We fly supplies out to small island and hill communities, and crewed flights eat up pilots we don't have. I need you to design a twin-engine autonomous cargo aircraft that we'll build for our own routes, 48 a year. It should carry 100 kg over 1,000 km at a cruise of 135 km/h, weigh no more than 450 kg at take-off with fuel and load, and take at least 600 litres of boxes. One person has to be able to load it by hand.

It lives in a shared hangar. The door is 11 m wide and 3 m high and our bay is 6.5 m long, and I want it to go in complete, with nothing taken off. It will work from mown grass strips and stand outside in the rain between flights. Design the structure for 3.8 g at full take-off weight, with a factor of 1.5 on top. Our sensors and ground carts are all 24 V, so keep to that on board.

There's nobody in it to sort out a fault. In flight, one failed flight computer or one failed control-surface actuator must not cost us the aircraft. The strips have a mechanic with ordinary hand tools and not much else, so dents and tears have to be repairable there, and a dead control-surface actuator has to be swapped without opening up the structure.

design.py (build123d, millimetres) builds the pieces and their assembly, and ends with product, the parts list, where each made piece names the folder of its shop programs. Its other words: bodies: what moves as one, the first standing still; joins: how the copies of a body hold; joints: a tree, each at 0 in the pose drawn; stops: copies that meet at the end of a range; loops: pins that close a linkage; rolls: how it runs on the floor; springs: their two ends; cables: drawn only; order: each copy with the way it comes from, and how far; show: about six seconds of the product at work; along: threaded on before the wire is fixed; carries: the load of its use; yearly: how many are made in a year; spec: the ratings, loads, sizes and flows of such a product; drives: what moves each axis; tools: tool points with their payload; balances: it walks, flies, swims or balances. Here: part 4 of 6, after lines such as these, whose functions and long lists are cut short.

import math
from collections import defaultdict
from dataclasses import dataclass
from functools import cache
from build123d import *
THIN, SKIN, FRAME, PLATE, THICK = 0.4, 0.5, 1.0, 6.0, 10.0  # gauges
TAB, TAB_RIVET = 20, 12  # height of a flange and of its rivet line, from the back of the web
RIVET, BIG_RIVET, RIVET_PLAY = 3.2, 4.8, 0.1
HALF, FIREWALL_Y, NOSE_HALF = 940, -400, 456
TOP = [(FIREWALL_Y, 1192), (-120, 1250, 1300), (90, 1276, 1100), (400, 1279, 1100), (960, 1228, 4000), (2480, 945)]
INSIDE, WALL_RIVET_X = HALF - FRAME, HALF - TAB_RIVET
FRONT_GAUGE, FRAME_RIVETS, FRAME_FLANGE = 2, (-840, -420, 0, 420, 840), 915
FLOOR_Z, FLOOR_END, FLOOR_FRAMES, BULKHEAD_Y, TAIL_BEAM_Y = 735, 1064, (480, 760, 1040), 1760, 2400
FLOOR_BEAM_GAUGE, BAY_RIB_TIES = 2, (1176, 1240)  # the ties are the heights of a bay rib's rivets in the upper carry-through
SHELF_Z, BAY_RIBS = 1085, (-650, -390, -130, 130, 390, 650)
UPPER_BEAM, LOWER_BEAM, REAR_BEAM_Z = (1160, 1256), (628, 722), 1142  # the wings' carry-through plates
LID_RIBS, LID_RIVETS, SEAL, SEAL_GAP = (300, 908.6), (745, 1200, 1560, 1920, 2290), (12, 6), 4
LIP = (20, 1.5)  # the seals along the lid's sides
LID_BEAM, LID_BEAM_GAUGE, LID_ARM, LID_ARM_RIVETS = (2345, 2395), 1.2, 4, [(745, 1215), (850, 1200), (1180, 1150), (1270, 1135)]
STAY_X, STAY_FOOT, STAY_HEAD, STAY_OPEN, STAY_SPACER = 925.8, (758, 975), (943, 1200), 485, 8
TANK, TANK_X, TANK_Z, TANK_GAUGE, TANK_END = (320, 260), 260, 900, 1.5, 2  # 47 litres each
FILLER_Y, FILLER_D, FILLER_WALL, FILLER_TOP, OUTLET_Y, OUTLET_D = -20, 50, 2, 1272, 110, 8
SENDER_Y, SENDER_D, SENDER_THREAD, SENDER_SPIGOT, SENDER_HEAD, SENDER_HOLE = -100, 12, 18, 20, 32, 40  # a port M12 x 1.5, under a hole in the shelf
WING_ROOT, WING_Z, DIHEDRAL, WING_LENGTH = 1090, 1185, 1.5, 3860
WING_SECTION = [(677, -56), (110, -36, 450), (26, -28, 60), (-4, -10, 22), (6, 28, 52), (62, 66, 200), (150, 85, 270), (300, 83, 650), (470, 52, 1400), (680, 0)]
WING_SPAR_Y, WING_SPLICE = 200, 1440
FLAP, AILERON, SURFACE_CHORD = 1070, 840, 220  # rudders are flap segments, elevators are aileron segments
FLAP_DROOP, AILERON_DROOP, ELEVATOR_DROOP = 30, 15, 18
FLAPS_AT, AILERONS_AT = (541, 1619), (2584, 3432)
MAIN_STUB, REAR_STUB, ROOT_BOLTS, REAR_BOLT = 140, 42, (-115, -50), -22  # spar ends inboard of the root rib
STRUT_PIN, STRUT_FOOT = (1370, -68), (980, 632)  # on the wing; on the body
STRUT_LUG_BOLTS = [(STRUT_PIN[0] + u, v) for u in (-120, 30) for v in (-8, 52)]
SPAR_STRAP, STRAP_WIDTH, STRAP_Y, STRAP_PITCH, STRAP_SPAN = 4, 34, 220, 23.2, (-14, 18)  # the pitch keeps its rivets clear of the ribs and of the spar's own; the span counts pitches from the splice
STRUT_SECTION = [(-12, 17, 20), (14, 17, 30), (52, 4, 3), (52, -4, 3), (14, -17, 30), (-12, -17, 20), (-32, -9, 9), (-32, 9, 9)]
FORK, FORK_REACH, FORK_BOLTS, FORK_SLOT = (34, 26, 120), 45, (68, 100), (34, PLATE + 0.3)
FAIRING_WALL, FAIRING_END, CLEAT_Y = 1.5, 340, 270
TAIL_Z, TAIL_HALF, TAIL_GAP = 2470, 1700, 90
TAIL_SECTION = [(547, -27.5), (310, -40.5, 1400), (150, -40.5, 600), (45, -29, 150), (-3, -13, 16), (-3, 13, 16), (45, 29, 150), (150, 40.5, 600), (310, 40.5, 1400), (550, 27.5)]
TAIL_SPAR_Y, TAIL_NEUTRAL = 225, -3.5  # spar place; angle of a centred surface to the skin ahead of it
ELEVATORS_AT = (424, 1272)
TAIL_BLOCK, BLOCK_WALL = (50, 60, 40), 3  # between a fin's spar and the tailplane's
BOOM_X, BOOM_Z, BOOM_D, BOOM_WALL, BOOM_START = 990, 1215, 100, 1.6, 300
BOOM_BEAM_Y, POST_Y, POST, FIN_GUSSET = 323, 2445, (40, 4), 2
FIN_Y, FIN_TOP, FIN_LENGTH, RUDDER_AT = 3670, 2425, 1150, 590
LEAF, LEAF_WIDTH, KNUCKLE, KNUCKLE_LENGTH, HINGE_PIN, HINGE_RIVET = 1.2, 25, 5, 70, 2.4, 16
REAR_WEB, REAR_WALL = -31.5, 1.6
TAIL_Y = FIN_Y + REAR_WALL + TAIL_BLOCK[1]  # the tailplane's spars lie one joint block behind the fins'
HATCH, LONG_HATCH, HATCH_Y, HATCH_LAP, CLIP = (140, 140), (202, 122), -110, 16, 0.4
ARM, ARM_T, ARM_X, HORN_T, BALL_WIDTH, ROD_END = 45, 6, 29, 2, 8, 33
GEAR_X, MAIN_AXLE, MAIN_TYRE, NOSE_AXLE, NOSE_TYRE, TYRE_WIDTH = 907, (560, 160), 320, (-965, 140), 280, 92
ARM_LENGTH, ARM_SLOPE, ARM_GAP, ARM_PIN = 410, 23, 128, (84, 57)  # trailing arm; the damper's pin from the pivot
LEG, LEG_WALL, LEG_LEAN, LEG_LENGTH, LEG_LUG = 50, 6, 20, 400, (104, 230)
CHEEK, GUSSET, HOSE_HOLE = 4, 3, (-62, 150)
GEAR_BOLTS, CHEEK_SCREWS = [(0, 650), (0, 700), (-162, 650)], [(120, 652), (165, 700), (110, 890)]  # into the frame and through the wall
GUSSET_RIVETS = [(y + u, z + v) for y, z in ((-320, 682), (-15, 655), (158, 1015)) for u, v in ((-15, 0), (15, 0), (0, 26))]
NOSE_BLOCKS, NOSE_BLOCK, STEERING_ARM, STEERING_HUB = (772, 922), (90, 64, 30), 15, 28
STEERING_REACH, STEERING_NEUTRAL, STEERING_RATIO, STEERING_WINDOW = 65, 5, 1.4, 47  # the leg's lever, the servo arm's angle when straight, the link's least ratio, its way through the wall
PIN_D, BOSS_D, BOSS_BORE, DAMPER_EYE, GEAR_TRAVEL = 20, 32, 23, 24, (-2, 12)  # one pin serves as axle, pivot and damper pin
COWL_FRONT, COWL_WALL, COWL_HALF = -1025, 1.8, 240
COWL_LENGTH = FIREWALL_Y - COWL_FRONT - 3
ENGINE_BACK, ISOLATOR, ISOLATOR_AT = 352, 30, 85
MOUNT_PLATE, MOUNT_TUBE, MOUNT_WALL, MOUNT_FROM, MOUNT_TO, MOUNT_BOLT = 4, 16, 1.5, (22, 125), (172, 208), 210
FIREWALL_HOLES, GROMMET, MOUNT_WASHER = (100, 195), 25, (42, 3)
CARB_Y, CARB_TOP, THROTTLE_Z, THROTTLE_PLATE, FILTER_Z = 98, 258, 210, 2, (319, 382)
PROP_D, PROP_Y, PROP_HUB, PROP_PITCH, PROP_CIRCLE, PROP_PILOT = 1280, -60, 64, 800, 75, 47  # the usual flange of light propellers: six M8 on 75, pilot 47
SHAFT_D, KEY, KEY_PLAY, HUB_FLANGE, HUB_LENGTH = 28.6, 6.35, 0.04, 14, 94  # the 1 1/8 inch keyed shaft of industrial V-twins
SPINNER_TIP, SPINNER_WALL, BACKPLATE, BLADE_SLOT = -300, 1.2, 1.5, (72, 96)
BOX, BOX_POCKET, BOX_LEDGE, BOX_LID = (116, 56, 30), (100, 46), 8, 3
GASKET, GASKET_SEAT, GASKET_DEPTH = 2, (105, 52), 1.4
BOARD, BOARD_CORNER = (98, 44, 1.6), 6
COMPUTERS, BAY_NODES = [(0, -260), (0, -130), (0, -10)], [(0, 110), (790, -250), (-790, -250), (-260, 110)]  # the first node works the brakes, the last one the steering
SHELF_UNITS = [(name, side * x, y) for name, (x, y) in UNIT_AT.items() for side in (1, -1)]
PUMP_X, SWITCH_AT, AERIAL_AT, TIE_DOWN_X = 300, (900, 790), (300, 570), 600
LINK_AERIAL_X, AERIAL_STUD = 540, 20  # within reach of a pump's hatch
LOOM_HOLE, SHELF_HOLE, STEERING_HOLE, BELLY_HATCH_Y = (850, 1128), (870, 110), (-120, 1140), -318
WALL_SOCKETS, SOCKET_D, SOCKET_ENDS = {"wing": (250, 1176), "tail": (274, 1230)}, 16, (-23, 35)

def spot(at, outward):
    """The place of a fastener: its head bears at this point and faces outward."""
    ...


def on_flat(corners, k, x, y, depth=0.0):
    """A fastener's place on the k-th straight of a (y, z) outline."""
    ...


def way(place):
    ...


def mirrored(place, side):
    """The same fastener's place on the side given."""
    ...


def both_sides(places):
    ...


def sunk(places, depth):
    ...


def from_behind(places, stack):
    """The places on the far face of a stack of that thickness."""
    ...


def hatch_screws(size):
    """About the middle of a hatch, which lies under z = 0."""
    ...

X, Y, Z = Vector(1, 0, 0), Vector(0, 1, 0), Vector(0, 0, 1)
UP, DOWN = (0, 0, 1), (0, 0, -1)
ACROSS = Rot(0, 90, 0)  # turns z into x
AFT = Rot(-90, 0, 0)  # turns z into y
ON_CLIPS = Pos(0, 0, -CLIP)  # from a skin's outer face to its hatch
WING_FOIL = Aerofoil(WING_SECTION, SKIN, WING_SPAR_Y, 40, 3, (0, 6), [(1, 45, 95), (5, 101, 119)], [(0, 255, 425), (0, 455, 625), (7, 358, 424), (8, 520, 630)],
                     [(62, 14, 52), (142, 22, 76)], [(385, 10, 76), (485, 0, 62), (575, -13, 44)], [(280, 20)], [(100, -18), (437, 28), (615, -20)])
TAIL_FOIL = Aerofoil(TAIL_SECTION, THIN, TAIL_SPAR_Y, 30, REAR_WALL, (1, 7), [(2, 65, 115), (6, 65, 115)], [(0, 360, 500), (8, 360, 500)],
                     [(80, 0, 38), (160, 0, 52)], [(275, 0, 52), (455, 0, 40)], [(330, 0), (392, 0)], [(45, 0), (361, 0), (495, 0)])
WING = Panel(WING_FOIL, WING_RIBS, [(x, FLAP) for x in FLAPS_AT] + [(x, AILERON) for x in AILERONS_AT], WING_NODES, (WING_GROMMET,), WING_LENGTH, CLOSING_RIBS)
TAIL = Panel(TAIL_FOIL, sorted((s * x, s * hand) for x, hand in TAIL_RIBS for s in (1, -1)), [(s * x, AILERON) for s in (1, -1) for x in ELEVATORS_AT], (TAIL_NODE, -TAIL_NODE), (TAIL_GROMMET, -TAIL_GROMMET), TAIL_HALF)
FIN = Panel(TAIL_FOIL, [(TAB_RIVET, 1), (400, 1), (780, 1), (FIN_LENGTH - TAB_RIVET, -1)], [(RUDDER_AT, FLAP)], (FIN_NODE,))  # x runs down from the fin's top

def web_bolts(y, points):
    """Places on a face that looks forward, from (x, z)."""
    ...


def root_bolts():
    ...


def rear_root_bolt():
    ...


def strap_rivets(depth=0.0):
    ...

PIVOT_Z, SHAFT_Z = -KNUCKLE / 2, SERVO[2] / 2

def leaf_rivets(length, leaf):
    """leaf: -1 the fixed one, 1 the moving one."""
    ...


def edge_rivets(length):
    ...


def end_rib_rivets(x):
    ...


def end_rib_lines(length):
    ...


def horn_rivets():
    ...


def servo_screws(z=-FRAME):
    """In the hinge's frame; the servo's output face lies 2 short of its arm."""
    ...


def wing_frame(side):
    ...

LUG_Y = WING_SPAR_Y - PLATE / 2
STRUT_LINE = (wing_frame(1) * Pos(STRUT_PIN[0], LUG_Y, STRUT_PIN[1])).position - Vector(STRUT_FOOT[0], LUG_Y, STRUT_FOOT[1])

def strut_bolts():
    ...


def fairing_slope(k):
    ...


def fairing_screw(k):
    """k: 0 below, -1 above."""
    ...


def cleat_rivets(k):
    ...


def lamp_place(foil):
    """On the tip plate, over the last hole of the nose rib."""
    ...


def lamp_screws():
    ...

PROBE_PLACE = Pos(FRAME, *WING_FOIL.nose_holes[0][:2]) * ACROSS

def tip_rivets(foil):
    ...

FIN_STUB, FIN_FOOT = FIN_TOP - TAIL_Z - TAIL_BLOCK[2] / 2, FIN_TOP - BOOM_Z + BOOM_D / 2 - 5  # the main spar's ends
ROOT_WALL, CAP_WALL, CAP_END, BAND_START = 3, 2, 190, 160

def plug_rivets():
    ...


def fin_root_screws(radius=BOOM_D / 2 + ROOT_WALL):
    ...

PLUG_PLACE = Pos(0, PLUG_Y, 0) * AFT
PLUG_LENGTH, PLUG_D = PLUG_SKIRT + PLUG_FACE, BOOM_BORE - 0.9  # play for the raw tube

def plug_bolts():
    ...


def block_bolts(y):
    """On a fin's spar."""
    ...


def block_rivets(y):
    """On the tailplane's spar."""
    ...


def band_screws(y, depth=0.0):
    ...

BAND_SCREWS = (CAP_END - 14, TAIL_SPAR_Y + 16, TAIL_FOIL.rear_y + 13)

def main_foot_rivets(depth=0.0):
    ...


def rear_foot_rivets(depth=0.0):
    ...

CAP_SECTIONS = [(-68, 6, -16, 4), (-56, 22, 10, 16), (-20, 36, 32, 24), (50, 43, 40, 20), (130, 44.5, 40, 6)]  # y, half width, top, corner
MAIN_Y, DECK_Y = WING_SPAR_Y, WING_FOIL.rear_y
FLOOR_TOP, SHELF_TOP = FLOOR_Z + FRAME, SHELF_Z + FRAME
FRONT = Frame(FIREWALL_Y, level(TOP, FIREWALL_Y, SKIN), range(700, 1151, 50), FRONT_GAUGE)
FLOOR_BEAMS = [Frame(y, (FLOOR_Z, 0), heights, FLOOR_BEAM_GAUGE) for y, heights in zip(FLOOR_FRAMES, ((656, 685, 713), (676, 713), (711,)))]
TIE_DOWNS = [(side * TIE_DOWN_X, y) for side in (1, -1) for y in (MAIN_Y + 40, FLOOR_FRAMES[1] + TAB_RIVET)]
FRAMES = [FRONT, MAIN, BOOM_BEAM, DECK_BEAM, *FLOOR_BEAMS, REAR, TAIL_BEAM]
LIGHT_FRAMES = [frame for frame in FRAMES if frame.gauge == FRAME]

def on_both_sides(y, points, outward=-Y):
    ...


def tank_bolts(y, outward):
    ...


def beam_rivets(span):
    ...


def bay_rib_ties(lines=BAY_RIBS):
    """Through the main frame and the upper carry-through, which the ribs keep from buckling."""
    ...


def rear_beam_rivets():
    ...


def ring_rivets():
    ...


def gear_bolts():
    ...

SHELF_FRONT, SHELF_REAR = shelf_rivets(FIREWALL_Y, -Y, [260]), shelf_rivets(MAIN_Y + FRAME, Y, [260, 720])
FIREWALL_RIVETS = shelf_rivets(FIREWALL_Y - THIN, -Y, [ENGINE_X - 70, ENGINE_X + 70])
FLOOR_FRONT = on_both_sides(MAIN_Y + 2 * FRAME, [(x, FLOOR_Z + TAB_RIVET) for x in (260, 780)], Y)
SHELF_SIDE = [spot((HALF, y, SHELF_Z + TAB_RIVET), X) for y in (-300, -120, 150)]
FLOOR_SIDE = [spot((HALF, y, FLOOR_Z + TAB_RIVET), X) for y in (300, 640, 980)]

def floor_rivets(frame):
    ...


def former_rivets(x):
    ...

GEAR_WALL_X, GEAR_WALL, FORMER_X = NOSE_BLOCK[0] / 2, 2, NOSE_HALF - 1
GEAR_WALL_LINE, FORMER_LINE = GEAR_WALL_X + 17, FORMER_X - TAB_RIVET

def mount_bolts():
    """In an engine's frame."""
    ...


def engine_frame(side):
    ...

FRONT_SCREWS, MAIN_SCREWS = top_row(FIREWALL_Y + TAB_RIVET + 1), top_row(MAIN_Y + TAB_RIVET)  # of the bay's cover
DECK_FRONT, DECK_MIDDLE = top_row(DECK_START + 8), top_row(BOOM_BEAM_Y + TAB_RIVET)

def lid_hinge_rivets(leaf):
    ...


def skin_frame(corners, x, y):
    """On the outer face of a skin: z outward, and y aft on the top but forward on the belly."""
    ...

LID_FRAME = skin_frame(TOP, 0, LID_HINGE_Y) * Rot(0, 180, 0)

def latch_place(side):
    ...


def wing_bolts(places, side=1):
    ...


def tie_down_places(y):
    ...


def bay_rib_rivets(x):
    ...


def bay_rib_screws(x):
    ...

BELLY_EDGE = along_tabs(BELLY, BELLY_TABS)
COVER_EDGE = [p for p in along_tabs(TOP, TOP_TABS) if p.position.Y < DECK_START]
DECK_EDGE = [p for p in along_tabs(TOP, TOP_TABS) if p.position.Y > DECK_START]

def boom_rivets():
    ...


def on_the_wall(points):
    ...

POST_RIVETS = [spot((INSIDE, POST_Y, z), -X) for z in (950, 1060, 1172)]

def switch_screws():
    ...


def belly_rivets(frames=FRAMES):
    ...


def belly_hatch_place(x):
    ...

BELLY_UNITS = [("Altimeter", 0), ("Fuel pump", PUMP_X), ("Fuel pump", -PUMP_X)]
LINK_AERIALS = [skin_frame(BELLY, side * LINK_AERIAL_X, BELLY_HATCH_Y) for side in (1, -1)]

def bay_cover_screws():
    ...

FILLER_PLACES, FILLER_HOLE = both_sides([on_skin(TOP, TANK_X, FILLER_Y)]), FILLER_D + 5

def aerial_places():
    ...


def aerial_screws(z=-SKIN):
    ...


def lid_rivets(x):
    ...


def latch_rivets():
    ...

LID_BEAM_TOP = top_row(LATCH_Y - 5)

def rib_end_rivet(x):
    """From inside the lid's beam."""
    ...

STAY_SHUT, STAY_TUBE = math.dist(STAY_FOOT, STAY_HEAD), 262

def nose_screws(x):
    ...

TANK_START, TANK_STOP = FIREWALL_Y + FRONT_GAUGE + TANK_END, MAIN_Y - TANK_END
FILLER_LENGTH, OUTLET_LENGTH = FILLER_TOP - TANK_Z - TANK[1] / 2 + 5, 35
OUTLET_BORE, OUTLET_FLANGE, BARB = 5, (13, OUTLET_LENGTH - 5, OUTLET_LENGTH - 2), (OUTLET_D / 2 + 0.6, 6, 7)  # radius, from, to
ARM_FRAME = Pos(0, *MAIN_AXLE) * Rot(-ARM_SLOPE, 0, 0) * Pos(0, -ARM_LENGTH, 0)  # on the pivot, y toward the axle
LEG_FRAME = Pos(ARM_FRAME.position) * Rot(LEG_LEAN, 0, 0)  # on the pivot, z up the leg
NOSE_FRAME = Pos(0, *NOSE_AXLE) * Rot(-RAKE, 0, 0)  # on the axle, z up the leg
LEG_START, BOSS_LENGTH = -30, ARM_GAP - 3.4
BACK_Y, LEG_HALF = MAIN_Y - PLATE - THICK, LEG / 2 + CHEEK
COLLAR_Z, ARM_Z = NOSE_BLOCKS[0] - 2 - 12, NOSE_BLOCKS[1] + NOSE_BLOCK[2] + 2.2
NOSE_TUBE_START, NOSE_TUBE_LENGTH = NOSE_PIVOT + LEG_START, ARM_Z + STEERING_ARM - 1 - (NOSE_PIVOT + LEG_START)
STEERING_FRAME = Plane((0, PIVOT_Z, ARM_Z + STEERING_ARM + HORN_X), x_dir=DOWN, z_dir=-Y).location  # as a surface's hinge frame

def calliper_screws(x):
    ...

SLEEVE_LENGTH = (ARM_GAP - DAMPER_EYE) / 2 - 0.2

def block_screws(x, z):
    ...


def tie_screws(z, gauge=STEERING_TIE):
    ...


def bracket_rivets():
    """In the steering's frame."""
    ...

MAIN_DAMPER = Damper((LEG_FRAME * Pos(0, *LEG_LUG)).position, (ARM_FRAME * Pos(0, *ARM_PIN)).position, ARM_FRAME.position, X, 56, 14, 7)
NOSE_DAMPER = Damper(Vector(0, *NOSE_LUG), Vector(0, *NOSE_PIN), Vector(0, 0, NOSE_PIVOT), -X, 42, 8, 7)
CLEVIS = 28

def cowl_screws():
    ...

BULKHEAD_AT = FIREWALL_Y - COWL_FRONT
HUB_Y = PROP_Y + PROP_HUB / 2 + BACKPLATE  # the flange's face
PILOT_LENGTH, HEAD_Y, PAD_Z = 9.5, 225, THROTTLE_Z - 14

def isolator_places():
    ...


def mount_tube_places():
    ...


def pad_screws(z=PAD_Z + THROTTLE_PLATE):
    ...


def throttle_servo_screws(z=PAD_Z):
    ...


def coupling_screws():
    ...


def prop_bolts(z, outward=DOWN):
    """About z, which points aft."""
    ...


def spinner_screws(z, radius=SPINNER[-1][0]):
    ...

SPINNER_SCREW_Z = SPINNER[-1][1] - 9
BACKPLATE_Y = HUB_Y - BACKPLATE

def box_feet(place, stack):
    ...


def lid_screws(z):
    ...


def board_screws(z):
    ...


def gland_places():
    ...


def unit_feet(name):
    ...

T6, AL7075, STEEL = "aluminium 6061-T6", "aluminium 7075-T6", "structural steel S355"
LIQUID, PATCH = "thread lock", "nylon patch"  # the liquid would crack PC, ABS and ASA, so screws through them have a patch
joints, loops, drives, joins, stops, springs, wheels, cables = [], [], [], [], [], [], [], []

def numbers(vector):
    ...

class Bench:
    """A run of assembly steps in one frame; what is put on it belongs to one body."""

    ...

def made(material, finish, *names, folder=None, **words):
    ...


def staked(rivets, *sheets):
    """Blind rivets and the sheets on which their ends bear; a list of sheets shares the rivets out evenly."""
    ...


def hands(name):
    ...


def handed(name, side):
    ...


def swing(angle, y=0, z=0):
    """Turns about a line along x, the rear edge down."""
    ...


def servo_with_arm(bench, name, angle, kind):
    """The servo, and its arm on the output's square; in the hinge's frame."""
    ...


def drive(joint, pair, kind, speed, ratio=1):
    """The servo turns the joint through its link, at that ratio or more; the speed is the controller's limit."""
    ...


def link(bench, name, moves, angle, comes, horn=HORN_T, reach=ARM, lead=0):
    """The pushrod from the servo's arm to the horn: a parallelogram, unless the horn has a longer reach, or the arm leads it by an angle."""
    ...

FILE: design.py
def fit_surface(bench, name, role, length, gauge, spar, neutral, droop, travel, speed):
    """One segment with its hinge, servo and link; the bench lies in the hinge's frame."""
    size, kind, angle = "Long" if length == FLAP else "Short", "Flap servo" if role == "Flap" else "Servo", neutral + droop
    segment = bench.aside(swing(angle, 0, PIVOT_Z), name)
    top = segment.put(f"{role} top skin")
    ribs = [segment.put("Surface end rib", Pos(x - TAB_RIVET, 0, 0), X * x, 30) for x in end_rib_lines(length)]
    horn = segment.put("Horn", comes=DOWN, travel=60)
    bottom = segment.put(f"{role} bottom skin", comes=(0, -43, -50.5), travel=90)
    staked(segment.rivets(edge_rivets(length), 2 * THIN), bottom, top)
    staked(segment.rivets([p for x in end_rib_lines(length) for p in end_rib_rivets(x)], 2 * THIN), [bottom, top] * 2, ribs)
    staked(segment.rivets(horn_rivets(), HORN_T + THIN), [bottom, top], horn)
    moving, fixed = segment.copy(f"{size} hinge moving leaf"), bench.copy(f"{size} hinge fixed leaf")
    segment.step([moving, fixed], (0, -1, -0.3), 60)
    staked(segment.rivets(leaf_rivets(length, 1), LEAF + 2 * THIN), moving, top)
    bench.fit(name + " segment", segment, Y, 60)
    staked(bench.rivets(leaf_rivets(length, -1), LEAF + gauge + REAR_WALL), fixed, spar)
    unit = bench.aside()
    pair = servo_with_arm(unit, name, angle, kind)
    unit.put("Servo hatch", Pos(0, HATCH_Y, 0), way(swing(angle)) * -1, 50)
    unit.screws("Button screw", 4, 8, servo_screws())
    bench.fit(name + " hatch", unit, DOWN, 45)
    bench.at(Pos(0, HATCH_Y, 0)).into_clinch_nuts(hatch_screws(HATCH))
    bench.hinge(name, "airframe", name, (0, 0, PIVOT_Z), -X, range=[travel[0] - droop, travel[1] - droop])
    link(bench, name, name, angle, Z * -40)
    drive(name, pair, kind, speed)


def fit_box(bench, name, board, place, used=4):
    """A sealed node or computer, closed on the bench and screwed on from behind; its board comes out through the lid."""
    box = bench.aside(place)
    box.put("Electronics box")
    box.each("Cable gland", gland_places()[:used], 10)
    box.each("Blanking plug", gland_places()[used:], 10)
    box.put(board, Pos(0, 0, BOX_LEDGE), UP)
    box.screws("Cap screw", 3, 6, board_screws(BOX_LEDGE + BOARD[2]))
    box.put("Box gasket", Pos(0, 0, BOX[2] - GASKET_DEPTH), UP)
    box.put("Box lid", Pos(0, 0, BOX[2]), UP)
    box.screws("Cap screw", 3, 8, lid_screws(BOX[2] + BOX_LID))
    bench.fit(name, box, way(place), 45)
    bench.screws("Button screw", 4, 8, box_feet(place, FRAME))


def fit_clip_nuts(bench, hatches, gauge):
    """hatches: (skin, place) of long ones, all facing the same way. Each nut is pushed over the edge of its opening."""
    for turn in (Location(), Rot(0, 0, 180)):
        clips = [(bench.copy(f"Clip nut {gauge} mm", place * turn * Pos(p.position.X, p.position.Y)), host) for host, place in hatches for p in hatch_screws(LONG_HATCH)[:2]]
        joins.extend([clip, host, "clamp"] for clip, host in clips)
        opening = bench.at(hatches[0][1] * turn)
        bench.step([clip for clip, _ in clips], path=[opening.towards(move) for move in (Y * -HATCH_LAP, Z * -40)])


def fit_nodes(bench, name, panel, skin_at, side=1):
    """Each on a hatch of its own. skin_at(x): the skin's copy."""
    fit_clip_nuts(bench, [(skin_at(x), panel.hatch_place(side * x)) for x in panel.nodes], panel.foil.gauge)
    for k, x in enumerate(panel.nodes, 1):
        opening = bench.at(panel.hatch_place(side * x) * ON_CLIPS)
        unit = opening.aside()
        unit.put("Node hatch")
        fit_box(unit, f"{name} node {k}", "Node board", Rot(0, 0, 180))
        opening.fit(f"{name} node hatch {k}", unit, DOWN, 45)
        opening.into_locking_nuts(hatch_screws(LONG_HATCH))


@dataclass
class Skeleton:
    """The copies under a panel's skin."""
    main: str
    rear: str
    nose_ribs: list
    main_ribs: list
    frames: list


def fit_ribs(bench, panel, kind, main, rear, side=1):
    """Ribs on the main spar, their grommets, the rear spar, and the servos' frames, which a jig holds for the skin."""
    foil = panel.foil
    main = bench.put(main)
    bench.grommets([mirrored(p, side) for p in panel.grommet_places()], foil.spar_wall)
    parts = [" nose rib"] * len(panel.ribs), [" closing rib" if x in panel.closing_ribs else " main rib" for x, _ in panel.ribs]
    ribs = [[bench.copy(handed(kind + part, side * hand), Pos(side * (x - hand * TAB_RIVET), 0, 0)) for part, (x, hand) in zip(row, panel.ribs)] for row in parts]
    for names, comes in zip(ribs, (-Y, Y)):
        for hand in (1, -1):
            bench.step([name for name, (_, h) in zip(names, panel.ribs) if h == hand], comes, 60)
    staked(bench.rivets([foil.web_rivet(side * x) for x, _ in panel.ribs], foil.spar_wall + 2 * foil.gauge), *ribs)
    bench.grommets([mirrored(p, side) for p in panel.rib_grommets()], 1)
    rear = bench.put(rear, comes=Y)
    spots = panel.rear_web_rivets()
    staked(bench.rivets([mirrored(p, side) for p in spots], REAR_WALL + foil.gauge), rear, panel.ribs_under(spots, ribs[1]))
    frames = [bench.at(panel.hatch_place(side * x) * Pos(0, 0, foil.gauge)).put_with_nuts("Servo frame", hatch_screws(HATCH), 2 * FRAME, DOWN) for x, _ in panel.surfaces]
    return Skeleton(main, rear, *ribs, frames)


def rivet_skins(bench, panel, under, skin_at, side=1):
    """under: the skeleton; skin_at(x): the skin's copy."""
    foil = panel.foil
    on_ribs = panel.rib_rivets(foil.main_tabs)
    for spots, gauge, sheets in ((panel.rib_rivets(foil.nose_tabs), foil.gauge, under.nose_ribs), (on_ribs, foil.gauge, panel.ribs_under(on_ribs, under.main_ribs)),
                                 (panel.spar_rivets(), foil.spar_wall, under.main), (panel.rear_rivets(), REAR_WALL, under.rear), (panel.frame_rivets(), FRAME, under.frames)):
        staked(bench.rivets([mirrored(p, side) for p in spots], foil.gauge + gauge), [skin_at(p.position.X) for p in spots], sheets)


def fit_tip(bench, kind, foil, end, side, fittings):
    """The tip plate is flat, so one serves both sides."""
    fittings = [(piece, Pos(side * (end + FRAME), place.position.Y, place.position.Z) * Rot(0, side * 90, 0)) for piece, place in fittings]
    screws = [place * p for _, place in fittings for p in lamp_screws()]
    bench.put_with_nuts(kind + " tip plate", screws, 2 + FRAME, X * side, place=Pos(side * end - FRAME * (side < 0), 0, 0))
    bench.rivets([mirrored(Pos(end, 0, 0) * p, side) for p in tip_rivets(foil)], FRAME + foil.gauge)
    bench.step([bench.copy(piece, place) for piece, place in fittings], X * side)
    bench.into_clinch_nuts(screws, PATCH)


def hand_of(side):
    return "left" if side > 0 else "right"


def build_wing(side):
    wing, hand = Bench(wing_frame(side)), hand_of(side)
    skeleton = fit_ribs(wing, WING, "Wing", handed("Wing main spar", side), handed("Wing rear spar", side), side)
    wing.put("Strut lug", Pos(0, LUG_Y, 0) * Rot(0, 0, 90 - 90 * side) * Pos(0, -LUG_Y, 0), -Y)
    wing.bolts(10, 25, [mirrored(p, side) for p in web_bolts(WING_SPAR_Y - PLATE, STRUT_LUG_BOLTS)], PLATE + WING_FOIL.spar_wall)
    inner = wing.put(handed("Inner wing skin", side), comes=X * -side, travel=WING_SPLICE + MAIN_STUB + 10)
    outer = wing.put(handed("Outer wing skin", side), comes=X * side, travel=WING_LENGTH - WING_SPLICE + 10)
    skin_at = lambda x: inner if x < WING_SPLICE else outer
    rivet_skins(wing, WING, skeleton, skin_at, side)
    for p in [on_flat(WING_SECTION, k, side * WING_SPLICE, STRAP_Y) for k in WING_FOIL.spar_flats]:
        wing.put("Spar strap", Plane(p.position, x_dir=X * side, z_dir=way(p)).location, way(p))
    wing.rivets([mirrored(p, side) for p in strap_rivets(-SPAR_STRAP)], SPAR_STRAP + SKIN + WING_FOIL.spar_wall, BIG_RIVET)
    fit_nodes(wing, hand + " wing", WING, skin_at, side)
    fit_tip(wing, "Wing", WING_FOIL, WING_LENGTH, side, [(handed("Navigation lamp", side), lamp_place(WING_FOIL)), ("Air data probe", PROBE_PLACE)])
    for where, flap, aileron in zip(("inner", "outer"), FLAPS_AT, AILERONS_AT):
        fit_surface(wing.at(Pos(side * flap, 0, 0) * WING_FOIL.hinge), f"{hand} {where} flap", "Flap", FLAP, SKIN, skeleton.rear, 0, FLAP_DROOP, (0, 35), 20)
        fit_surface(wing.at(Pos(side * aileron, 0, 0) * WING_FOIL.hinge), f"{hand} {where} aileron", "Aileron", AILERON, SKIN, skeleton.rear, 0, AILERON_DROOP, (-20, 20), 210)
    return wing


def fit_wing(bench, side):
    hand = hand_of(side)
    bench.fit(hand + " wing", build_wing(side), X * side, 200)
    bench.bolts(12, 30, sunk(wing_bolts(root_bolts(), side), -THICK), THICK + WING_FOIL.spar_wall, room=15, way_out=lambda place: [Z * 200])
    bench.bolts(8, 20, sunk(wing_bolts(rear_root_bolt(), side), -PLATE), PLATE + REAR_WALL)
    strut = bench.aside(Plane((side * STRUT_FOOT[0], LUG_Y, STRUT_FOOT[1]), x_dir=(side * STRUT_LINE.X, 0, STRUT_LINE.Z), z_dir=(-STRUT_LINE.Z, 0, side * STRUT_LINE.X)).location)
    strut.put("Strut")
    strut.put("Strut fork", comes=-X, travel=FORK[2])
    strut.put("Strut fork", Pos(STRUT_LINE.length, 0, 0) * Rot(0, 180, 0), X, FORK[2])
    strut.bolts(8, 45, strut_bolts(), 2 * STRUT_SECTION[0][1])
    bench.fit(hand + " strut", strut, DOWN, 80)
    bench.at(strut.frame).bolts(12, 50, web_bolts(-FORK[0] / 2, [(0, 0), (STRUT_LINE.length, 0)]), FORK[0])
    for piece, k in (("Lower cleat", 0), ("Upper cleat", -1)):
        place = Pos(0, CLEAT_Y, 0) * Rot(0, 0, 90 - 90 * side) * Pos(0, -CLEAT_Y, 0)
        bench.put_with_nuts(piece, [mirrored(fairing_screw(k), side)], FAIRING_WALL / math.hypot(1, fairing_slope(k)) + FRAME, Z * (1 if k else -1), place=place)
        bench.rivets([mirrored(p, side) for p in cleat_rivets(k)], 2 * FRAME)
    bench.put(handed("Root fairing", side), comes=-Y, travel=360)
    bench.into_clinch_nuts([mirrored(fairing_screw(k), side) for k in (0, -1)], PATCH)


def fin_frame(side):
    return Plane((side * BOOM_X, FIN_Y, FIN_TOP), x_dir=DOWN, z_dir=X).location

def fit_boom_and_fin(bench, side):
    hand = hand_of(side)
    boom = bench.aside(Pos(side * BOOM_X, 0, BOOM_Z))
    boom.put(handed("Boom", side))
    boom.put("Boom plug", PLUG_PLACE, Y, PLUG_LENGTH)
    boom.rivets(plug_rivets(), BOOM_WALL + 4.2, BIG_RIVET)
    bench.fit(hand + " boom", boom, Y, 2300)
    bench.rivets([mirrored(p, side) for p in boom_rivets()], FRAME + BOOM_WALL + 0.2, BIG_RIVET)
    fin = Bench(fin_frame(side))
    skeleton = fit_ribs(fin, FIN, "Tail", "Fin main spar", "Fin rear spar")
    covering = fin.put("Fin skin", comes=-X, travel=FIN_FOOT - FIN_STUB + 10)
    rivet_skins(fin, FIN, skeleton, lambda x: covering)
    for face in (1, -1):
        fin.put(handed("Fin gusset", face), comes=Z * face)
    fin.rivets(main_foot_rivets(-FIN_GUSSET) + rear_foot_rivets(-FIN_GUSSET), FIN_GUSSET + THIN + REAR_WALL, BIG_RIVET)
    fit_nodes(fin, hand + " fin", FIN, lambda x: covering)
    fit_surface(fin.at(Pos(RUDDER_AT, 0, 0) * TAIL_FOIL.hinge), f"{hand} rudder", "Rudder", FLAP, THIN, skeleton.rear, TAIL_NEUTRAL, 0, (-25, 25), 185)
    bench.fit(hand + " fin", fin, UP, 130)
    boom = bench.at(boom.frame)
    boom.step([boom.copy("Fin pad", PLUG_PLACE * Pos(0, 0, PLUG_LENGTH + TAIL_FOIL.spar_wall))], DOWN, 110)
    boom.screws("Bolt", 8, 20, [PLUG_PLACE * p for p in sunk(plug_bolts(), -TAIL_FOIL.spar_wall - PLATE)])
    boom.put("Fin root fairing", Pos(0, FIN_Y, 0), -Y, 320)
    boom.tappers(fin_root_screws())


TAIL_FRAME = Pos(0, TAIL_Y, TAIL_Z)


def fit_tailplane(bench):
    tail, spars = Bench(TAIL_FRAME), (TAIL_SPAR_Y, TAIL_FOIL.rear_y)
    skeleton = fit_ribs(tail, TAIL, "Tail", "Tailplane main spar", "Tailplane rear spar")
    tail.step([tail.copy("Tail joint block", Pos(side * BOOM_X, y, 0)) for side in (1, -1) for y in spars], UP, 70)
    tail.rivets([p for y in spars for p in block_rivets(y)], REAR_WALL + BLOCK_WALL, BIG_RIVET)
    centre = tail.put("Tailplane centre skin", comes=X, travel=TAIL_HALF + BOOM_X)
    outer = [tail.put(handed("Tailplane outer skin", side), comes=X * side, travel=TAIL_HALF - BOOM_X) for side in (1, -1)]
    skin_at = lambda x: centre if abs(x) < BOOM_X else outer[x < 0]
    rivet_skins(tail, TAIL, skeleton, skin_at)
    fit_nodes(tail, "tailplane", TAIL, skin_at)
    for side in (1, -1):
        fit_tip(tail, "Tail", TAIL_FOIL, TAIL_HALF, side, [("Strobe lamp", lamp_place(TAIL_FOIL))])
        for where, x in zip(("inner", "outer"), ELEVATORS_AT):
            fit_surface(tail.at(Pos(side * x, 0, 0) * TAIL_FOIL.hinge), f"{hand_of(side)} {where} elevator", "Elevator", AILERON, THIN, skeleton.rear, TAIL_NEUTRAL, ELEVATOR_DROOP, (-25, 25), 210)
    bench.fit("tailplane", tail, UP, 120)
    for side in (1, -1):
        bench.at(fin_frame(side)).bolts(8, 16, [p for y in spars for p in block_bolts(y)], REAR_WALL + BLOCK_WALL, room=10)
        joint = bench.at(TAIL_FRAME * Pos(side * BOOM_X, 0, 0))
        cap = joint.aside()
        cap.bond(cap.put("Fin cap"), band_screws(BAND_SCREWS[0]), TAIL_SECTION[7][1] - CAP_SECTIONS[-1][2] + CAP_WALL)
        joint.fit(hand_of(side) + " fin cap", cap, UP, 90)
        joint.put("Tail joint band", comes=UP)
        joint.into_locking_nuts(band_screws(BAND_SCREWS[0]))
        joint.tappers([p for y in BAND_SCREWS[1:] for p in band_screws(y)])


def weld(first, *others):
    joins.extend([other, first, "weld"] for other in others)  # TIG


def fit_tank(bench, side):
    tank = bench.aside(Pos(side * TANK_X, 0, TANK_Z))
    shell = tank.put("Tank shell")
    neck = tank.put("Filler neck", Pos(0, FILLER_Y, FILLER_TOP - TANK_Z - FILLER_LENGTH), UP)
    outlet = tank.put("Tank outlet", Pos(0, OUTLET_Y, -TANK[1] / 2 - OUTLET_FLANGE[2]), DOWN)
    boss = tank.put("Sender boss", Pos(0, SENDER_Y, TANK[1] / 2), UP)
    weld(shell, neck, outlet, boss, tank.put("Tank end", Pos(0, TANK_START, 0), -Y), tank.put("Tank end", Pos(0, MAIN_Y, 0), Y))
    tank.put("Fuel level sensor", Pos(0, SENDER_Y, TANK[1] / 2 + SENDER_THREAD), UP, TANK[1] + 20)
    bench.fit(hand_of(side) + " tank", tank, -Y, 60)
    return neck


def round_the_tank(place):
    return X * math.copysign(40, place.position.X - math.copysign(TANK_X, place.position.X)), Z * -500


def fit_belly(bench):
    belly = bench.aside()
    covering = belly.put("Belly skin")
    belly.each("Link aerial", LINK_AERIALS, AERIAL_STUD + 5)
    belly.each("Socket nut", from_behind(LINK_AERIALS, SKIN), AERIAL_STUD + 5)
    bench.fit("belly", belly, DOWN, 120)
    bench.rivets(belly_rivets(FRAMES[:1]), SKIN + FRONT_GAUGE)
    bench.rivets(belly_rivets(FLOOR_BEAMS), SKIN + FLOOR_BEAM_GAUGE)
    bench.rivets(belly_rivets(LIGHT_FRAMES) + both_sides(BELLY_EDGE), SKIN + FRAME)
    fit_clip_nuts(bench, [(covering, belly_hatch_place(x)) for _, x in BELLY_UNITS], SKIN)
    for k, (name, x) in enumerate(BELLY_UNITS, 1):
        opening = bench.at(belly_hatch_place(x) * ON_CLIPS)
        unit = opening.aside()
        unit.put("Belly hatch")
        unit.put(name, comes=UP)
        unit.bolts(5, 12, from_behind(unit_feet(name), 3 + FRAME), 3 + FRAME, "Button screw")
        opening.fit(f"belly hatch {k}", unit, DOWN, 70)
        opening.into_locking_nuts(hatch_screws(LONG_HATCH))


def build_shelf():
    shelf, feet = Bench(), [Pos(x, y, SHELF_TOP) * p for name, x, y in SHELF_UNITS for p in unit_feet(name)]
    shelf.clinch(shelf.put("Bay shelf"), feet, 3 + FRAME, 5)
    shelf.grommets(both_sides([spot((*SHELF_HOLE, SHELF_TOP), UP)]) + [spot((0, BELLY_HATCH_Y, SHELF_TOP), UP)], FRAME)
    for x in BAY_RIBS:
        shelf.put_with_nuts("Bay rib", bay_rib_screws(x), SKIN + FRAME, UP, 40, Pos(x - TAB_RIVET, 0, 0))
    shelf.rivets([p for x in BAY_RIBS for p in bay_rib_rivets(x)], 2 * FRAME)
    for what, board, spots in (("flight computer", "Computer board", COMPUTERS), ("bay node", "Node board", BAY_NODES)):
        for k, at in enumerate(spots, 1):
            fit_box(shelf, f"{what} {k}", board, Pos(*at, SHELF_TOP), 3 if at in (COMPUTERS[-1], BAY_NODES[-1]) else 4)
    shelf.step([shelf.copy(name, Pos(x, y, SHELF_TOP)) for name, x, y in SHELF_UNITS], UP)
    shelf.screws("Cap screw", 5, 8, feet, PATCH)
    return shelf


def fit_damper(bench, name, kind, unit, on, arm):
    """The unit goes on its lug and between the arm's plates; its piston's travel stops the arm."""
    damper, rod = bench.at(unit.place, name + " damper"), name + " damper rod"
    parts = [damper.copy(kind + " damper body"), damper.copy(kind + " damper rod", body=rod), damper.copy(kind + " damper spring")]
    damper.step(parts, Y * math.copysign(1, unit.lug.Y), 60)
    damper.bolts(10, 40, [spot((CLEVIS / 2, 0, 0), X)], CLEVIS)
    damper.hinge(name + " damper swing", on, name + " damper", (0, 0, 0), X)
    joints.append({"name": name + " damper stroke", "type": "slide", "on": name + " damper", "moves": rod, "at": damper.point(0, 0, 0), "axis": damper.towards(Z), "range": [round(unit.length() - unit.length(a), 2) for a in GEAR_TRAVEL]})
    loops.append({"between": [rod, arm], "at": bench.point(*unit.pin), "axis": bench.towards(X)})
    springs.append({"copy": parts[2], "from": [name + " damper", damper.point(0, 0, unit.seats[0])], "to": [rod, damper.point(0, 0, unit.seats[1])]})
    stops.extend({"joint": name + " suspension", "at": angle, "between": parts[:2]} for angle in GEAR_TRAVEL)
    bench.hinge(name + " suspension", on, arm, unit.pivot, unit.axis, range=list(GEAR_TRAVEL))


def across(point, start):
    """Along x through a point, from that x."""
    return Pos(Vector(point) + X * start) * ACROSS


def fit_bushes(bench, boss, pivot):
    for side in (1, -1):
        joins.append([bench.put("Pivot bush", spot(pivot + X * side * BOSS_LENGTH / 2, X * side), X * side), boss, "press"])


def fit_arm(bench, piece, gauge, frame, unit):
    """Two plates on the pivot's pin and the damper's."""
    for point in (unit.pivot, unit.pin):
        bench.put("Gear pin", across(point, -ARM_GAP / 2), X, ARM_GAP)
    for side in (1, -1):
        bench.put("Damper sleeve", across(unit.pin, side * (ARM_GAP - SLEEVE_LENGTH) / 2 - SLEEVE_LENGTH / 2), X * side, 60)
        bench.put(piece, Pos(side * (ARM_GAP + gauge) / 2, 0, 0) * frame, X * side)
        bench.screws("Bolt", 10, 25, [spot(point + X * side * (ARM_GAP / 2 + gauge), X * side) for point in (unit.pivot, unit.pin)])


def fit_wheel(bench, name, kind, gauge, axle, side, comes):
    wheel, place = bench.aside(), Pos(axle) * Rot(0, side * 90, 0)
    parts = [wheel.copy(kind + " tyre", place, name + " wheel"), wheel.copy(kind + " wheel", place, name + " wheel"), wheel.copy(kind + " wheel bearings", place)]
    wheel.step(parts)
    wheel.put("Gear pin", across(axle, -ARM_GAP / 2), X, ARM_GAP)
    bench.fit(name + " wheel", wheel, comes, 220)
    bench.screws("Bolt", 10, 25, [spot(axle + X * s * (ARM_GAP / 2 + gauge), X * s) for s in (1, -1)])
    bench.hinge(name + " wheel", bench.body, name + " wheel", axle, X)
    wheels.append([name + " wheel", parts[0]])


def fit_main_gear(bench, side):
    hand, gear = hand_of(side), bench.at(Pos(side * GEAR_X, 0, 0))
    frame = gear.aside()
    leg = frame.put("Main leg", LEG_FRAME)
    boss = frame.put("Pivot boss", across(MAIN_DAMPER.pivot, -BOSS_LENGTH / 2), X, BOSS_LENGTH)
    outer, inner = (frame.put(piece, Pos(s * (LEG + CHEEK) / 2, 0, 0), X * s) for piece, s in (("Outer cheek", side), ("Inner cheek", -side)))
    weld(leg, boss, frame.put("Main damper lug", LEG_FRAME, Y), outer, inner)
    for y, z in CHEEK_SCREWS:
        weld(outer, frame.put("Weld nut", spot((side * LEG / 2, y, z), -X * side), -X * side, 10))
    back = frame.put("Leg back plate", Pos(0, BACK_Y + THICK / 2, 0) * Rot(0, 0, 90 - 90 * side), Y)
    web = frame.put("Leg web", Pos(0, 0, LOWER_BEAM[0] + CHEEK / 2) * Rot(0, 90 - 90 * side, 0), -X * side)
    weld(back, outer, inner, web)
    weld(inner, web)
    frame.grommets([spot((side * HOSE_HOLE[0], HOSE_HOLE[1], LOWER_BEAM[0] + CHEEK), UP)], CHEEK)
    fit_bushes(frame, boss, MAIN_DAMPER.pivot)
    gear.fit(hand + " leg", frame, DOWN, 330)
    bench.screws("Bolt", 10, 20, [p for p in gear_bolts() if p.position.X * side > 0], onward=(Y * 180, Z * 700))
    bench.screws("Button screw", 10, 16, [mirrored(p, side) for p in on_the_wall(CHEEK_SCREWS)])
    fit_damper(gear, hand, "Main", MAIN_DAMPER, "airframe", hand + " trailing arm")
    arm = gear.at(body=hand + " trailing arm")
    fit_arm(arm, "Trailing arm", THICK, ARM_FRAME, MAIN_DAMPER)
    brake = arm.at(ARM_FRAME * Rot(0, 90 + 90 * side, 0))  # on the inboard plate
    brake.put("Brake calliper", comes=X, travel=40)
    brake.screws("Cap screw", 6, 14, calliper_screws(ARM_GAP / 2 + THICK + 5))
    fit_wheel(arm, hand, "Main", THICK, Vector(0, *MAIN_AXLE), -side, ARM_FRAME.y_axis.direction)


def fit_nose_gear(bench):
    for side in (1, -1):
        for piece, line, gauge, d in (("Nose gear wall", GEAR_WALL_LINE, GEAR_WALL, BIG_RIVET), ("Nose former", FORMER_LINE, FRAME, RIVET)):
            bench.put_with_nuts(handed(piece, side), nose_screws(side * line), SKIN + gauge, -Y)
            bench.rivets(former_rivets(side * line), FRONT_GAUGE + gauge, d)
    nose = bench.at(NOSE_FRAME)
    head = nose.aside()
    head.put("Steering tie", Rot(0, 0, 180))
    for k, (z, face) in enumerate(zip(NOSE_BLOCKS, (spot((0, 0, 0), DOWN), spot((0, 0, NOSE_BLOCK[2]), UP))), 1):
        bearing = nose.aside(Pos(0, 0, z))
        joins.append([bearing.put("Steering block"), bearing.put("Steering bush", face, way(face), 35), "press"])
        head.fit(f"steering bearing {k}", bearing, -Y, 30)
    head.put("Steering tie", comes=-Y)
    head.screws("Cap screw", 6, 12, [p for z in NOSE_BLOCKS for p in tie_screws(z)])
    nose.fit("steering head", head, -Y, 260)
    nose.screws("Bolt", 8, 16, [p for z in NOSE_BLOCKS for p in block_screws(GEAR_WALL_X + GEAR_WALL, z)])
    leg = nose.aside(body="nose leg")
    stem = leg.put("Nose leg", Pos(0, 0, NOSE_TUBE_START))
    boss = leg.put("Pivot boss", across(NOSE_DAMPER.pivot, -BOSS_LENGTH / 2), X, BOSS_LENGTH)
    weld(stem, boss, leg.put("Nose damper lug", comes=-Y), leg.put("Thrust collar", Pos(0, 0, COLLAR_Z), UP, 230))
    fit_bushes(leg, boss, NOSE_DAMPER.pivot)
    nose.fit("nose leg", leg, DOWN, 320)
    leg = nose.at(body="nose leg")
    leg.put("Steering arm", Pos(0, 0, ARM_Z), UP)
    leg.bolts(6, 65, [spot((STEERING_HUB, 0, ARM_Z + STEERING_ARM / 2), X)], 2 * STEERING_HUB, "Cap screw", 0)
    kit = nose.at(STEERING_FRAME)
    unit = kit.aside()
    pair = servo_with_arm(unit, "steering", STEERING_NEUTRAL, "Steering servo")
    unit.put("Steering bracket", comes=DOWN, travel=60)
    unit.screws("Button screw", 4, 10, servo_screws(-2))
    kit.fit("steering servo", unit, -Y, 60)
    kit.rivets(bracket_rivets(), 2 * GEAR_WALL, BIG_RIVET)
    kit.hinge("steering", "airframe", "nose leg", (0, 0, PIVOT_Z), -X, range=[-30, 30])
    link(kit, "steering", "nose leg", 0, Vector(0, -200, 60), STEERING_ARM, STEERING_REACH, STEERING_NEUTRAL)
    drive("steering", pair, "Steering servo", 60, STEERING_RATIO)
    fit_damper(nose, "nose", "Nose", NOSE_DAMPER, "nose leg", "nose fork")
    fork = nose.at(body="nose fork")
    fit_arm(fork, "Fork plate", PLATE, Location(), NOSE_DAMPER)
    fit_wheel(fork, "nose", "Nose", PLATE, Vector(), 1, DOWN)


def fit_engine_mount(bench, side):
    bay = bench.at(engine_frame(side))
    firewall = bay.aside()
    firewall.bond(firewall.put("Firewall"), both_sides(cowl_screws()), COWL_WALL + THIN)
    bay.fit(hand_of(side) + " firewall", firewall, -Y, 30)
    bench.rivets([p for p in FIREWALL_RIVETS if p.position.X * side > 0], THIN + FRONT_GAUGE + FRAME)
    bay.grommets([spot((0, BULKHEAD_AT - THIN, z), -Y) for z in FIREWALL_HOLES], THIN + FRONT_GAUGE)
    mount = bay.aside()
    ring = mount.put("Mount ring")
    tubes = [mount.put("Mount tube", place, Y) for place in mount_tube_places()]
    weld(ring, *tubes)
    for k in range(4):
        weld(mount.put("Mount foot", Rot(0, 90 * k, 0), Y), tubes[k], tubes[k + 4])
    bay.fit(hand_of(side) + " engine mount", mount, -Y, 60)
    stack, past_the_frame = MOUNT_PLATE + THIN + FRONT_GAUGE, lambda place: [Z * math.copysign(160, place.position.Z)]
    for place in from_behind(mount_bolts(), stack):
        bay.each("Mount washer", [place], 21, past_the_frame(place))
    bay.bolts(8, 20, mount_bolts(), stack + MOUNT_WASHER[1], room=0, way_out=past_the_frame)


def fit_engine(bench, side):
    hand, bay = hand_of(side), bench.at(engine_frame(side))
    engine, rotor, throttle = bay.aside(), hand + " propeller", hand + " throttle"
    shaft = Pos(0, CARB_Y, THROTTLE_Z) * ACROSS * Rot(0, 0, 180)
    parts = [engine.copy("Engine"), engine.copy("Crankshaft", body=rotor), engine.copy("Exhaust"), engine.copy("Throttle spindle", shaft * Pos(0, 0, -13.9), throttle)]
    engine.step(parts)
    for place in isolator_places():
        engine.step([engine.copy(piece, place) for piece in ("Isolator stud plate", "Isolator rubber", "Isolator nut plate")], Y, 32)
    spindle, coupling = engine.at(body=throttle), shaft * Pos(0, 0, 34)
    spindle.put("Throttle coupling", coupling, X)
    unit = engine.aside()
    pair = [unit.copy("Throttle servo case"), unit.copy("Throttle servo output", shaft * Pos(0, 0, 47.9), throttle)]
    unit.step(pair)
    unit.put("Throttle plate", comes=DOWN)
    unit.screws("Button screw", 4, 8, throttle_servo_screws())
    engine.fit(hand + " throttle servo", unit, X, 40)
    engine.screws("Cap screw", 4, 10, pad_screws())
    spindle.screws("Set screw", 4, 5, [coupling * p for p in coupling_screws()])
    bay.fit(hand + " engine", engine, -Y, 320)
    bay.screws("Bolt", 10, 12, sunk(isolator_places(), -ISOLATOR - MOUNT_PLATE))
    bay.hinge(throttle, "airframe", throttle, shaft.position, X, range=[0, 75])
    drives.append({"joint": throttle, "by": pair, "rated": 0.8, "peak": 1.5, "speed": 250, "brake": False})
    cowling = bay.aside()
    joins.append([cowling.put("Cowling left"), cowling.put("Cowling right", comes=-X), "glue"])
    bay.fit(hand + " cowling", cowling, -Y, COWL_LENGTH + 60)
    bay.each("Button screw M4x8", both_sides(cowl_screws()), 50)
    joins.append([bay.put("Air filter", Pos(0, CARB_Y, 0), UP, 80), parts[0], "clamp"])
    nose = bay.at(body=rotor)
    nose.put("Key", Pos(SHAFT_D / 2 - 3.6, -10, 0), X, 10)
    aft = nose.at(AFT)
    aft.put("Propeller hub", Pos(0, 0, HUB_Y - PILOT_LENGTH), DOWN, HUB_LENGTH)
    aft.put("Hub washer", Pos(0, 0, HUB_Y - PILOT_LENGTH - PLATE), DOWN)
    aft.each("Hub bolt, thread lock", [spot((0, 0, HUB_Y - PILOT_LENGTH - PLATE), DOWN)], 32)
    screws = spinner_screws(SPINNER_TIP + SPINNER_SCREW_Z)
    aft.put_with_nuts("Spinner backplate", screws, SPINNER_WALL + BACKPLATE + 0.04, DOWN, 60, Pos(0, 0, BACKPLATE_Y))
    nose.put("Propeller", Pos(0, PROP_Y, 0), -Y, 60)
    aft.put("Crush plate", Pos(0, 0, PROP_Y - PROP_HUB / 2 - PLATE), DOWN)
    aft.screws("Bolt", 8, 90, prop_bolts(PROP_Y - PROP_HUB / 2 - PLATE))
    aft.put("Spinner", Pos(0, 0, SPINNER_TIP), DOWN, 120)
    aft.into_clinch_nuts(screws)
    bay.hinge(rotor, "airframe", rotor, (0, PROP_Y, 0), Y)
    drives.append({"joint": rotor, "by": parts[:2], "rated": 49, "peak": 52, "speed": 21600, "brake": False})


def lid_travel():
    """The lid's angle when its gas struts are fully out."""
    hinge = (LID_FRAME * Pos(0, 0, PIVOT_Z)).position
    foot, head = Vector(0, *STAY_FOOT) - hinge, Vector(0, *STAY_HEAD) - hinge
    return round(math.degrees(math.acos((foot.length ** 2 + head.length ** 2 - STAY_OPEN ** 2) / (2 * foot.length * head.length))) - foot.get_angle(head), 2)


def fit_gas_strut(bench, lid, side):
    """It is screwed to the lid on the bench, and comes in with it."""
    name, foot, head = hand_of(side) + " gas strut", Vector(side * STAY_X, *STAY_FOOT), Vector(side * STAY_X, *STAY_HEAD)
    strut = bench.at(Plane(foot, x_dir=X, z_dir=head - foot).location)
    pair = [strut.copy("Gas strut rod", body=name + " rod"), strut.copy("Gas strut tube", Pos(0, 0, STAY_SHUT), name)]
    strut.hinge(name + " swing", "airframe", name + " rod", (0, 0, 0), X)
    joints.append({"name": name + " stroke", "type": "slide", "on": name + " rod", "moves": name, "at": numbers(foot), "axis": strut.towards(Z), "range": [0, round(STAY_OPEN - STAY_SHUT, 2)]})
    loops.append({"between": [name, "lid"], "at": numbers(head), "axis": [1, 0, 0]})
    stops.append({"joint": "lid", "at": lid_travel(), "between": pair})
    unit, on_rib = bench.aside(), spot((side * (LID_RIBS[1] + LID_ARM), *STAY_HEAD), X * side)
    unit.step(pair)
    for body, place in (("airframe", spot((side * INSIDE, *STAY_FOOT), -X * side)), ("lid", on_rib)):
        unit.put("Stay pivot", place, way(place), 25, body)
        unit.put("Stay spacer", place, -way(place), 15, body)
    lid.fit(name, unit, X * side, 60)
    lid.screws("Button screw", 6, 16, from_behind([on_rib], LID_ARM + FRAME))
    return pair


def fit_lid(bench):
    deck = bench.aside()
    deck.put("Deck skin")
    deck.each("GNSS aerial", aerial_places())
    deck.screws("Button screw", 4, 8, [place * p for place in aerial_places() for p in aerial_screws()], PATCH)
    bench.fit("deck", deck, UP, 40)
    bench.rivets(DECK_FRONT + DECK_MIDDLE + both_sides(DECK_EDGE), SKIN + FRAME)
    seal = bench.put("Lid seal", skin_frame(TOP, 0, TAIL_BEAM_Y + 13) * Pos(0, 0, -SKIN - SEAL_GAP), UP)
    joins.append([seal, "Tail beam-1", "glue"])
    lid = bench.aside(body="lid")
    covering = lid.put("Lid skin")
    lid.put("Lid beam", comes=DOWN)
    lid.rivets(LID_BEAM_TOP, SKIN + LID_BEAM_GAUGE)
    for side in (1, -1):
        lid.step([lid.copy(handed("Lid rib", side), Pos(side * x, 0, 0)) for x in LID_RIBS], (0, -0.3, -1))
        lid.rivets([rib_end_rivet(side * (x - TAB_RIVET)) for x in LID_RIBS], LID_BEAM_GAUGE + FRAME)
        lid.put("Lid arm", Pos(side * LID_RIBS[1] - LID_ARM * (side < 0), 0, 0), X * side)
        lid.rivets([spot((side * (LID_RIBS[1] + LID_ARM), y, z), X * side) for y, z in LID_ARM_RIVETS], LID_ARM + FRAME, BIG_RIVET)
        joins.append([lid.put("Lid side seal", Pos(side * (INSIDE + 0.5 - LIP[0] / 2), 0, 0), DOWN), covering, "glue"])
        cam = hand_of(side) + " latch"
        latch = lid.at(latch_place(side))
        pair = [latch.copy("Latch housing"), latch.copy("Latch cam", body=cam)]
        latch.step(pair, DOWN)
        latch.rivets(latch_rivets(), SKIN + LID_BEAM_GAUGE + 2)
        latch.hinge(cam, "lid", cam, (0, 0, 0), Z, range=[0, 90], holds_by=pair)
    lid.rivets(both_sides([p for x in LID_RIBS for p in lid_rivets(x - TAB_RIVET)]), SKIN + FRAME)
    lid.step([lid.copy("Lid hinge moving leaf", LID_FRAME), bench.copy("Lid hinge fixed leaf", LID_FRAME)], UP)
    lid.rivets([LID_FRAME * p for p in lid_hinge_rivets(1)], LEAF + SKIN)
    struts = [fit_gas_strut(bench, lid, side) for side in (1, -1)]
    bench.steps.append({"group": "lid", "steps": lid.steps})
    bench.step(["@lid"], path=[[0, -20, 3.7], [0, 0, 400]])
    bench.rivets([LID_FRAME * p for p in lid_hinge_rivets(-1)], LEAF + SKIN + FRAME)
    feet = both_sides(on_the_wall([STAY_FOOT]))
    bench.each("Penny washer", feet)
    bench.screws("Button screw", 6, 12, sunk(feet, -1.5))
    bench.at(LID_FRAME).hinge("lid", "airframe", "lid", (0, 0, PIVOT_Z), -X, range=[0, lid_travel()], after={"left latch": 90, "right latch": 90}, holds_by=struts[0])  # the gas struts hold it open, the latches shut
    stops.append({"joint": "lid", "at": 0, "between": ["Lid rib left-1", "Bulkhead-1"]})


def fit_wall(bench, side, travel):
    wall, here = bench.aside(), lambda spots: [mirrored(p, side) for p in spots]
    wall.clinch(wall.put(handed("Side wall", side)), here(COVER_EDGE), SKIN + FRAME)
    wall.put("Gear gusset", Pos(side * INSIDE - GUSSET * (side > 0), 0, 0), -X * side)
    wall.rivets(here(on_the_wall(GUSSET_RIVETS)), FRAME + GUSSET, BIG_RIVET)
    wall.put("Wall post", Pos(side * HALF - POST[1] * (side < 0), 0, 0), X * side)
    wall.rivets(here(POST_RIVETS), FRAME + POST[1], BIG_RIVET)
    bench.fit(hand_of(side) + " wall", wall, X * side, travel)


def fit_boom_beams(bench):
    front, rear = bench.aside(), bench.aside()
    front.put("Boom beam")
    front.step([front.copy("Boom ring", Pos(side * BOOM_X, BOOM_BEAM_Y - PLATE / 2, BOOM_Z) * Rot(0, 0, 90 - 90 * side)) for side in (1, -1)], -Y)
    front.rivets(ring_rivets(), PLATE + FRAME, BIG_RIVET)
    bench.fit("boom beam", front, UP, 150)
    rear.put("Deck beam")
    rear.put("Rear carry-through", comes=-Y)
    rear.rivets(rear_beam_rivets(), PLATE + FRAME, BIG_RIVET)
    bench.fit("deck beam", rear, UP, 150)


def build_aircraft():
    body = Bench()
    body.clinch(body.put("Main frame"), MAIN_SCREWS, SKIN + FRAME)
    body.grommets(on_both_sides(MAIN_Y, [LOOM_HOLE]), FRAME)
    body.put("Lower carry-through", comes=-Y)
    body.rivets(beam_rivets(LOWER_BEAM), PLATE + FRAME, BIG_RIVET)
    necks = [fit_tank(body, side) for side in (1, -1)]
    body.bolts(6, 12, tank_bolts(MAIN_Y + FRAME, Y), FRAME + TANK_END, way_out=round_the_tank)
    body.fit("equipment shelf", build_shelf(), UP, 220)
    body.rivets(SHELF_REAR, 2 * FRAME)
    body.put("Upper carry-through", comes=UP, travel=130)
    body.rivets(beam_rivets(UPPER_BEAM), THICK + FRAME, BIG_RIVET)
    body.rivets(bay_rib_ties(), THICK + 2 * FRAME, BIG_RIVET)
    body.put_with_nuts("Front frame", FRONT_SCREWS, SKIN + FRONT_GAUGE, -Y)
    body.bolts(6, 12, tank_bolts(FIREWALL_Y, -Y), FRONT_GAUGE + TANK_END, way_out=round_the_tank)
    body.grommets(web_bolts(FIREWALL_Y, [STEERING_HOLE]), FRONT_GAUGE)
    body.rivets(SHELF_FRONT, FRONT_GAUGE + FRAME)
    fit_wall(body, 1, 140)
    body.step([body.copy(piece) for piece in ("Front floor beam", "Middle floor beam", "Rear floor beam", "Bulkhead", "Tail beam")], -X, 60)
    fit_boom_beams(body)
    fit_wall(body, -1, 160)
    body.rivets(both_sides(FRONT.side_rivets()), FRAME + FRONT_GAUGE)
    body.rivets(both_sides([p for frame in FLOOR_BEAMS for p in frame.side_rivets()]), FRAME + FLOOR_BEAM_GAUGE)
    body.rivets(both_sides(SHELF_SIDE + [p for frame in LIGHT_FRAMES for p in frame.side_rivets()]), 2 * FRAME)
    for side in (1, -1):
        fit_engine_mount(body, side)
    sockets = both_sides(on_the_wall(WALL_SOCKETS.values()))
    body.each("Wall socket", sockets, 30)
    for place in from_behind(sockets, FRAME):
        body.put("Socket nut", place, way(place), 45)
    fit_nose_gear(body)
    fit_belly(body)
    for side in (1, -1):
        fit_main_gear(body, side)
    body.put("Cargo floor", comes=Y + Z * 0.25, travel=540)
    body.rivets(FLOOR_FRONT + both_sides(FLOOR_SIDE), 2 * FRAME)
    body.rivets([p for frame in FLOOR_BEAMS for p in floor_rivets(frame)], FRAME + FLOOR_BEAM_GAUGE)
    body.each("Tie-down", [Pos(x, y, FLOOR_TOP) for x, y in TIE_DOWNS], onward=(Y * 160, Z * 600))
    for (_, y), beam in zip(TIE_DOWNS, (0, FLOOR_BEAM_GAUGE)):
        body.rivets(tie_down_places(y), 2 + FRAME + beam)
    for side in (1, -1):
        body.put("Master switch", Pos(side * INSIDE, *SWITCH_AT) * Rot(0, side * 90, 0), -X * side)
        fit_engine(body, side)
        fit_boom_and_fin(body, side)
    body.screws("Button screw", 4, 8, both_sides(switch_screws()))
    body.put("Nose cover", comes=-Y, travel=700)
    body.into_clinch_nuts(both_sides(nose_screws(FORMER_LINE) + nose_screws(GEAR_WALL_LINE)))
    fit_tailplane(body)
    fit_lid(body)
    body.put("Bay cover", comes=UP)
    body.into_clinch_nuts(bay_cover_screws())
    body.step([body.copy("Filler grommet", place) for place in FILLER_PLACES], UP)
    for side, neck in zip((1, -1), necks):
        joins.append([body.put("Fuel cap", Pos(side * TANK_X, FILLER_Y, FILLER_TOP), UP), neck, "press"])  # turning its grip swells the plug in the neck
        fit_wing(body, side)
    return body.steps


# ---- Made pieces
SOFT, TUBE_ALLOY = "aluminium 5052-H32", "aluminium 6063-T6"
YELLOW, WHITE, RED, BLUE, BLACK, GREY, BARE = "#f2cf0e paint", "white paint", "#c8261e paint", "#30307e paint", "black paint", "#4a4a4c paint", "aluminium"
ANODISED = "anodised aluminium"
made(T6, BARE, *hands("Wing main spar"), *hands("Wing rear spar"), *hands("Wing nose rib"), *hands("Wing main rib"), *hands("Wing closing rib"), "Surface end rib", "Horn", "Servo frame", "Servo hatch", "Node hatch", "Strut", *hands("Boom"), "Upper cleat", "Lower cleat")
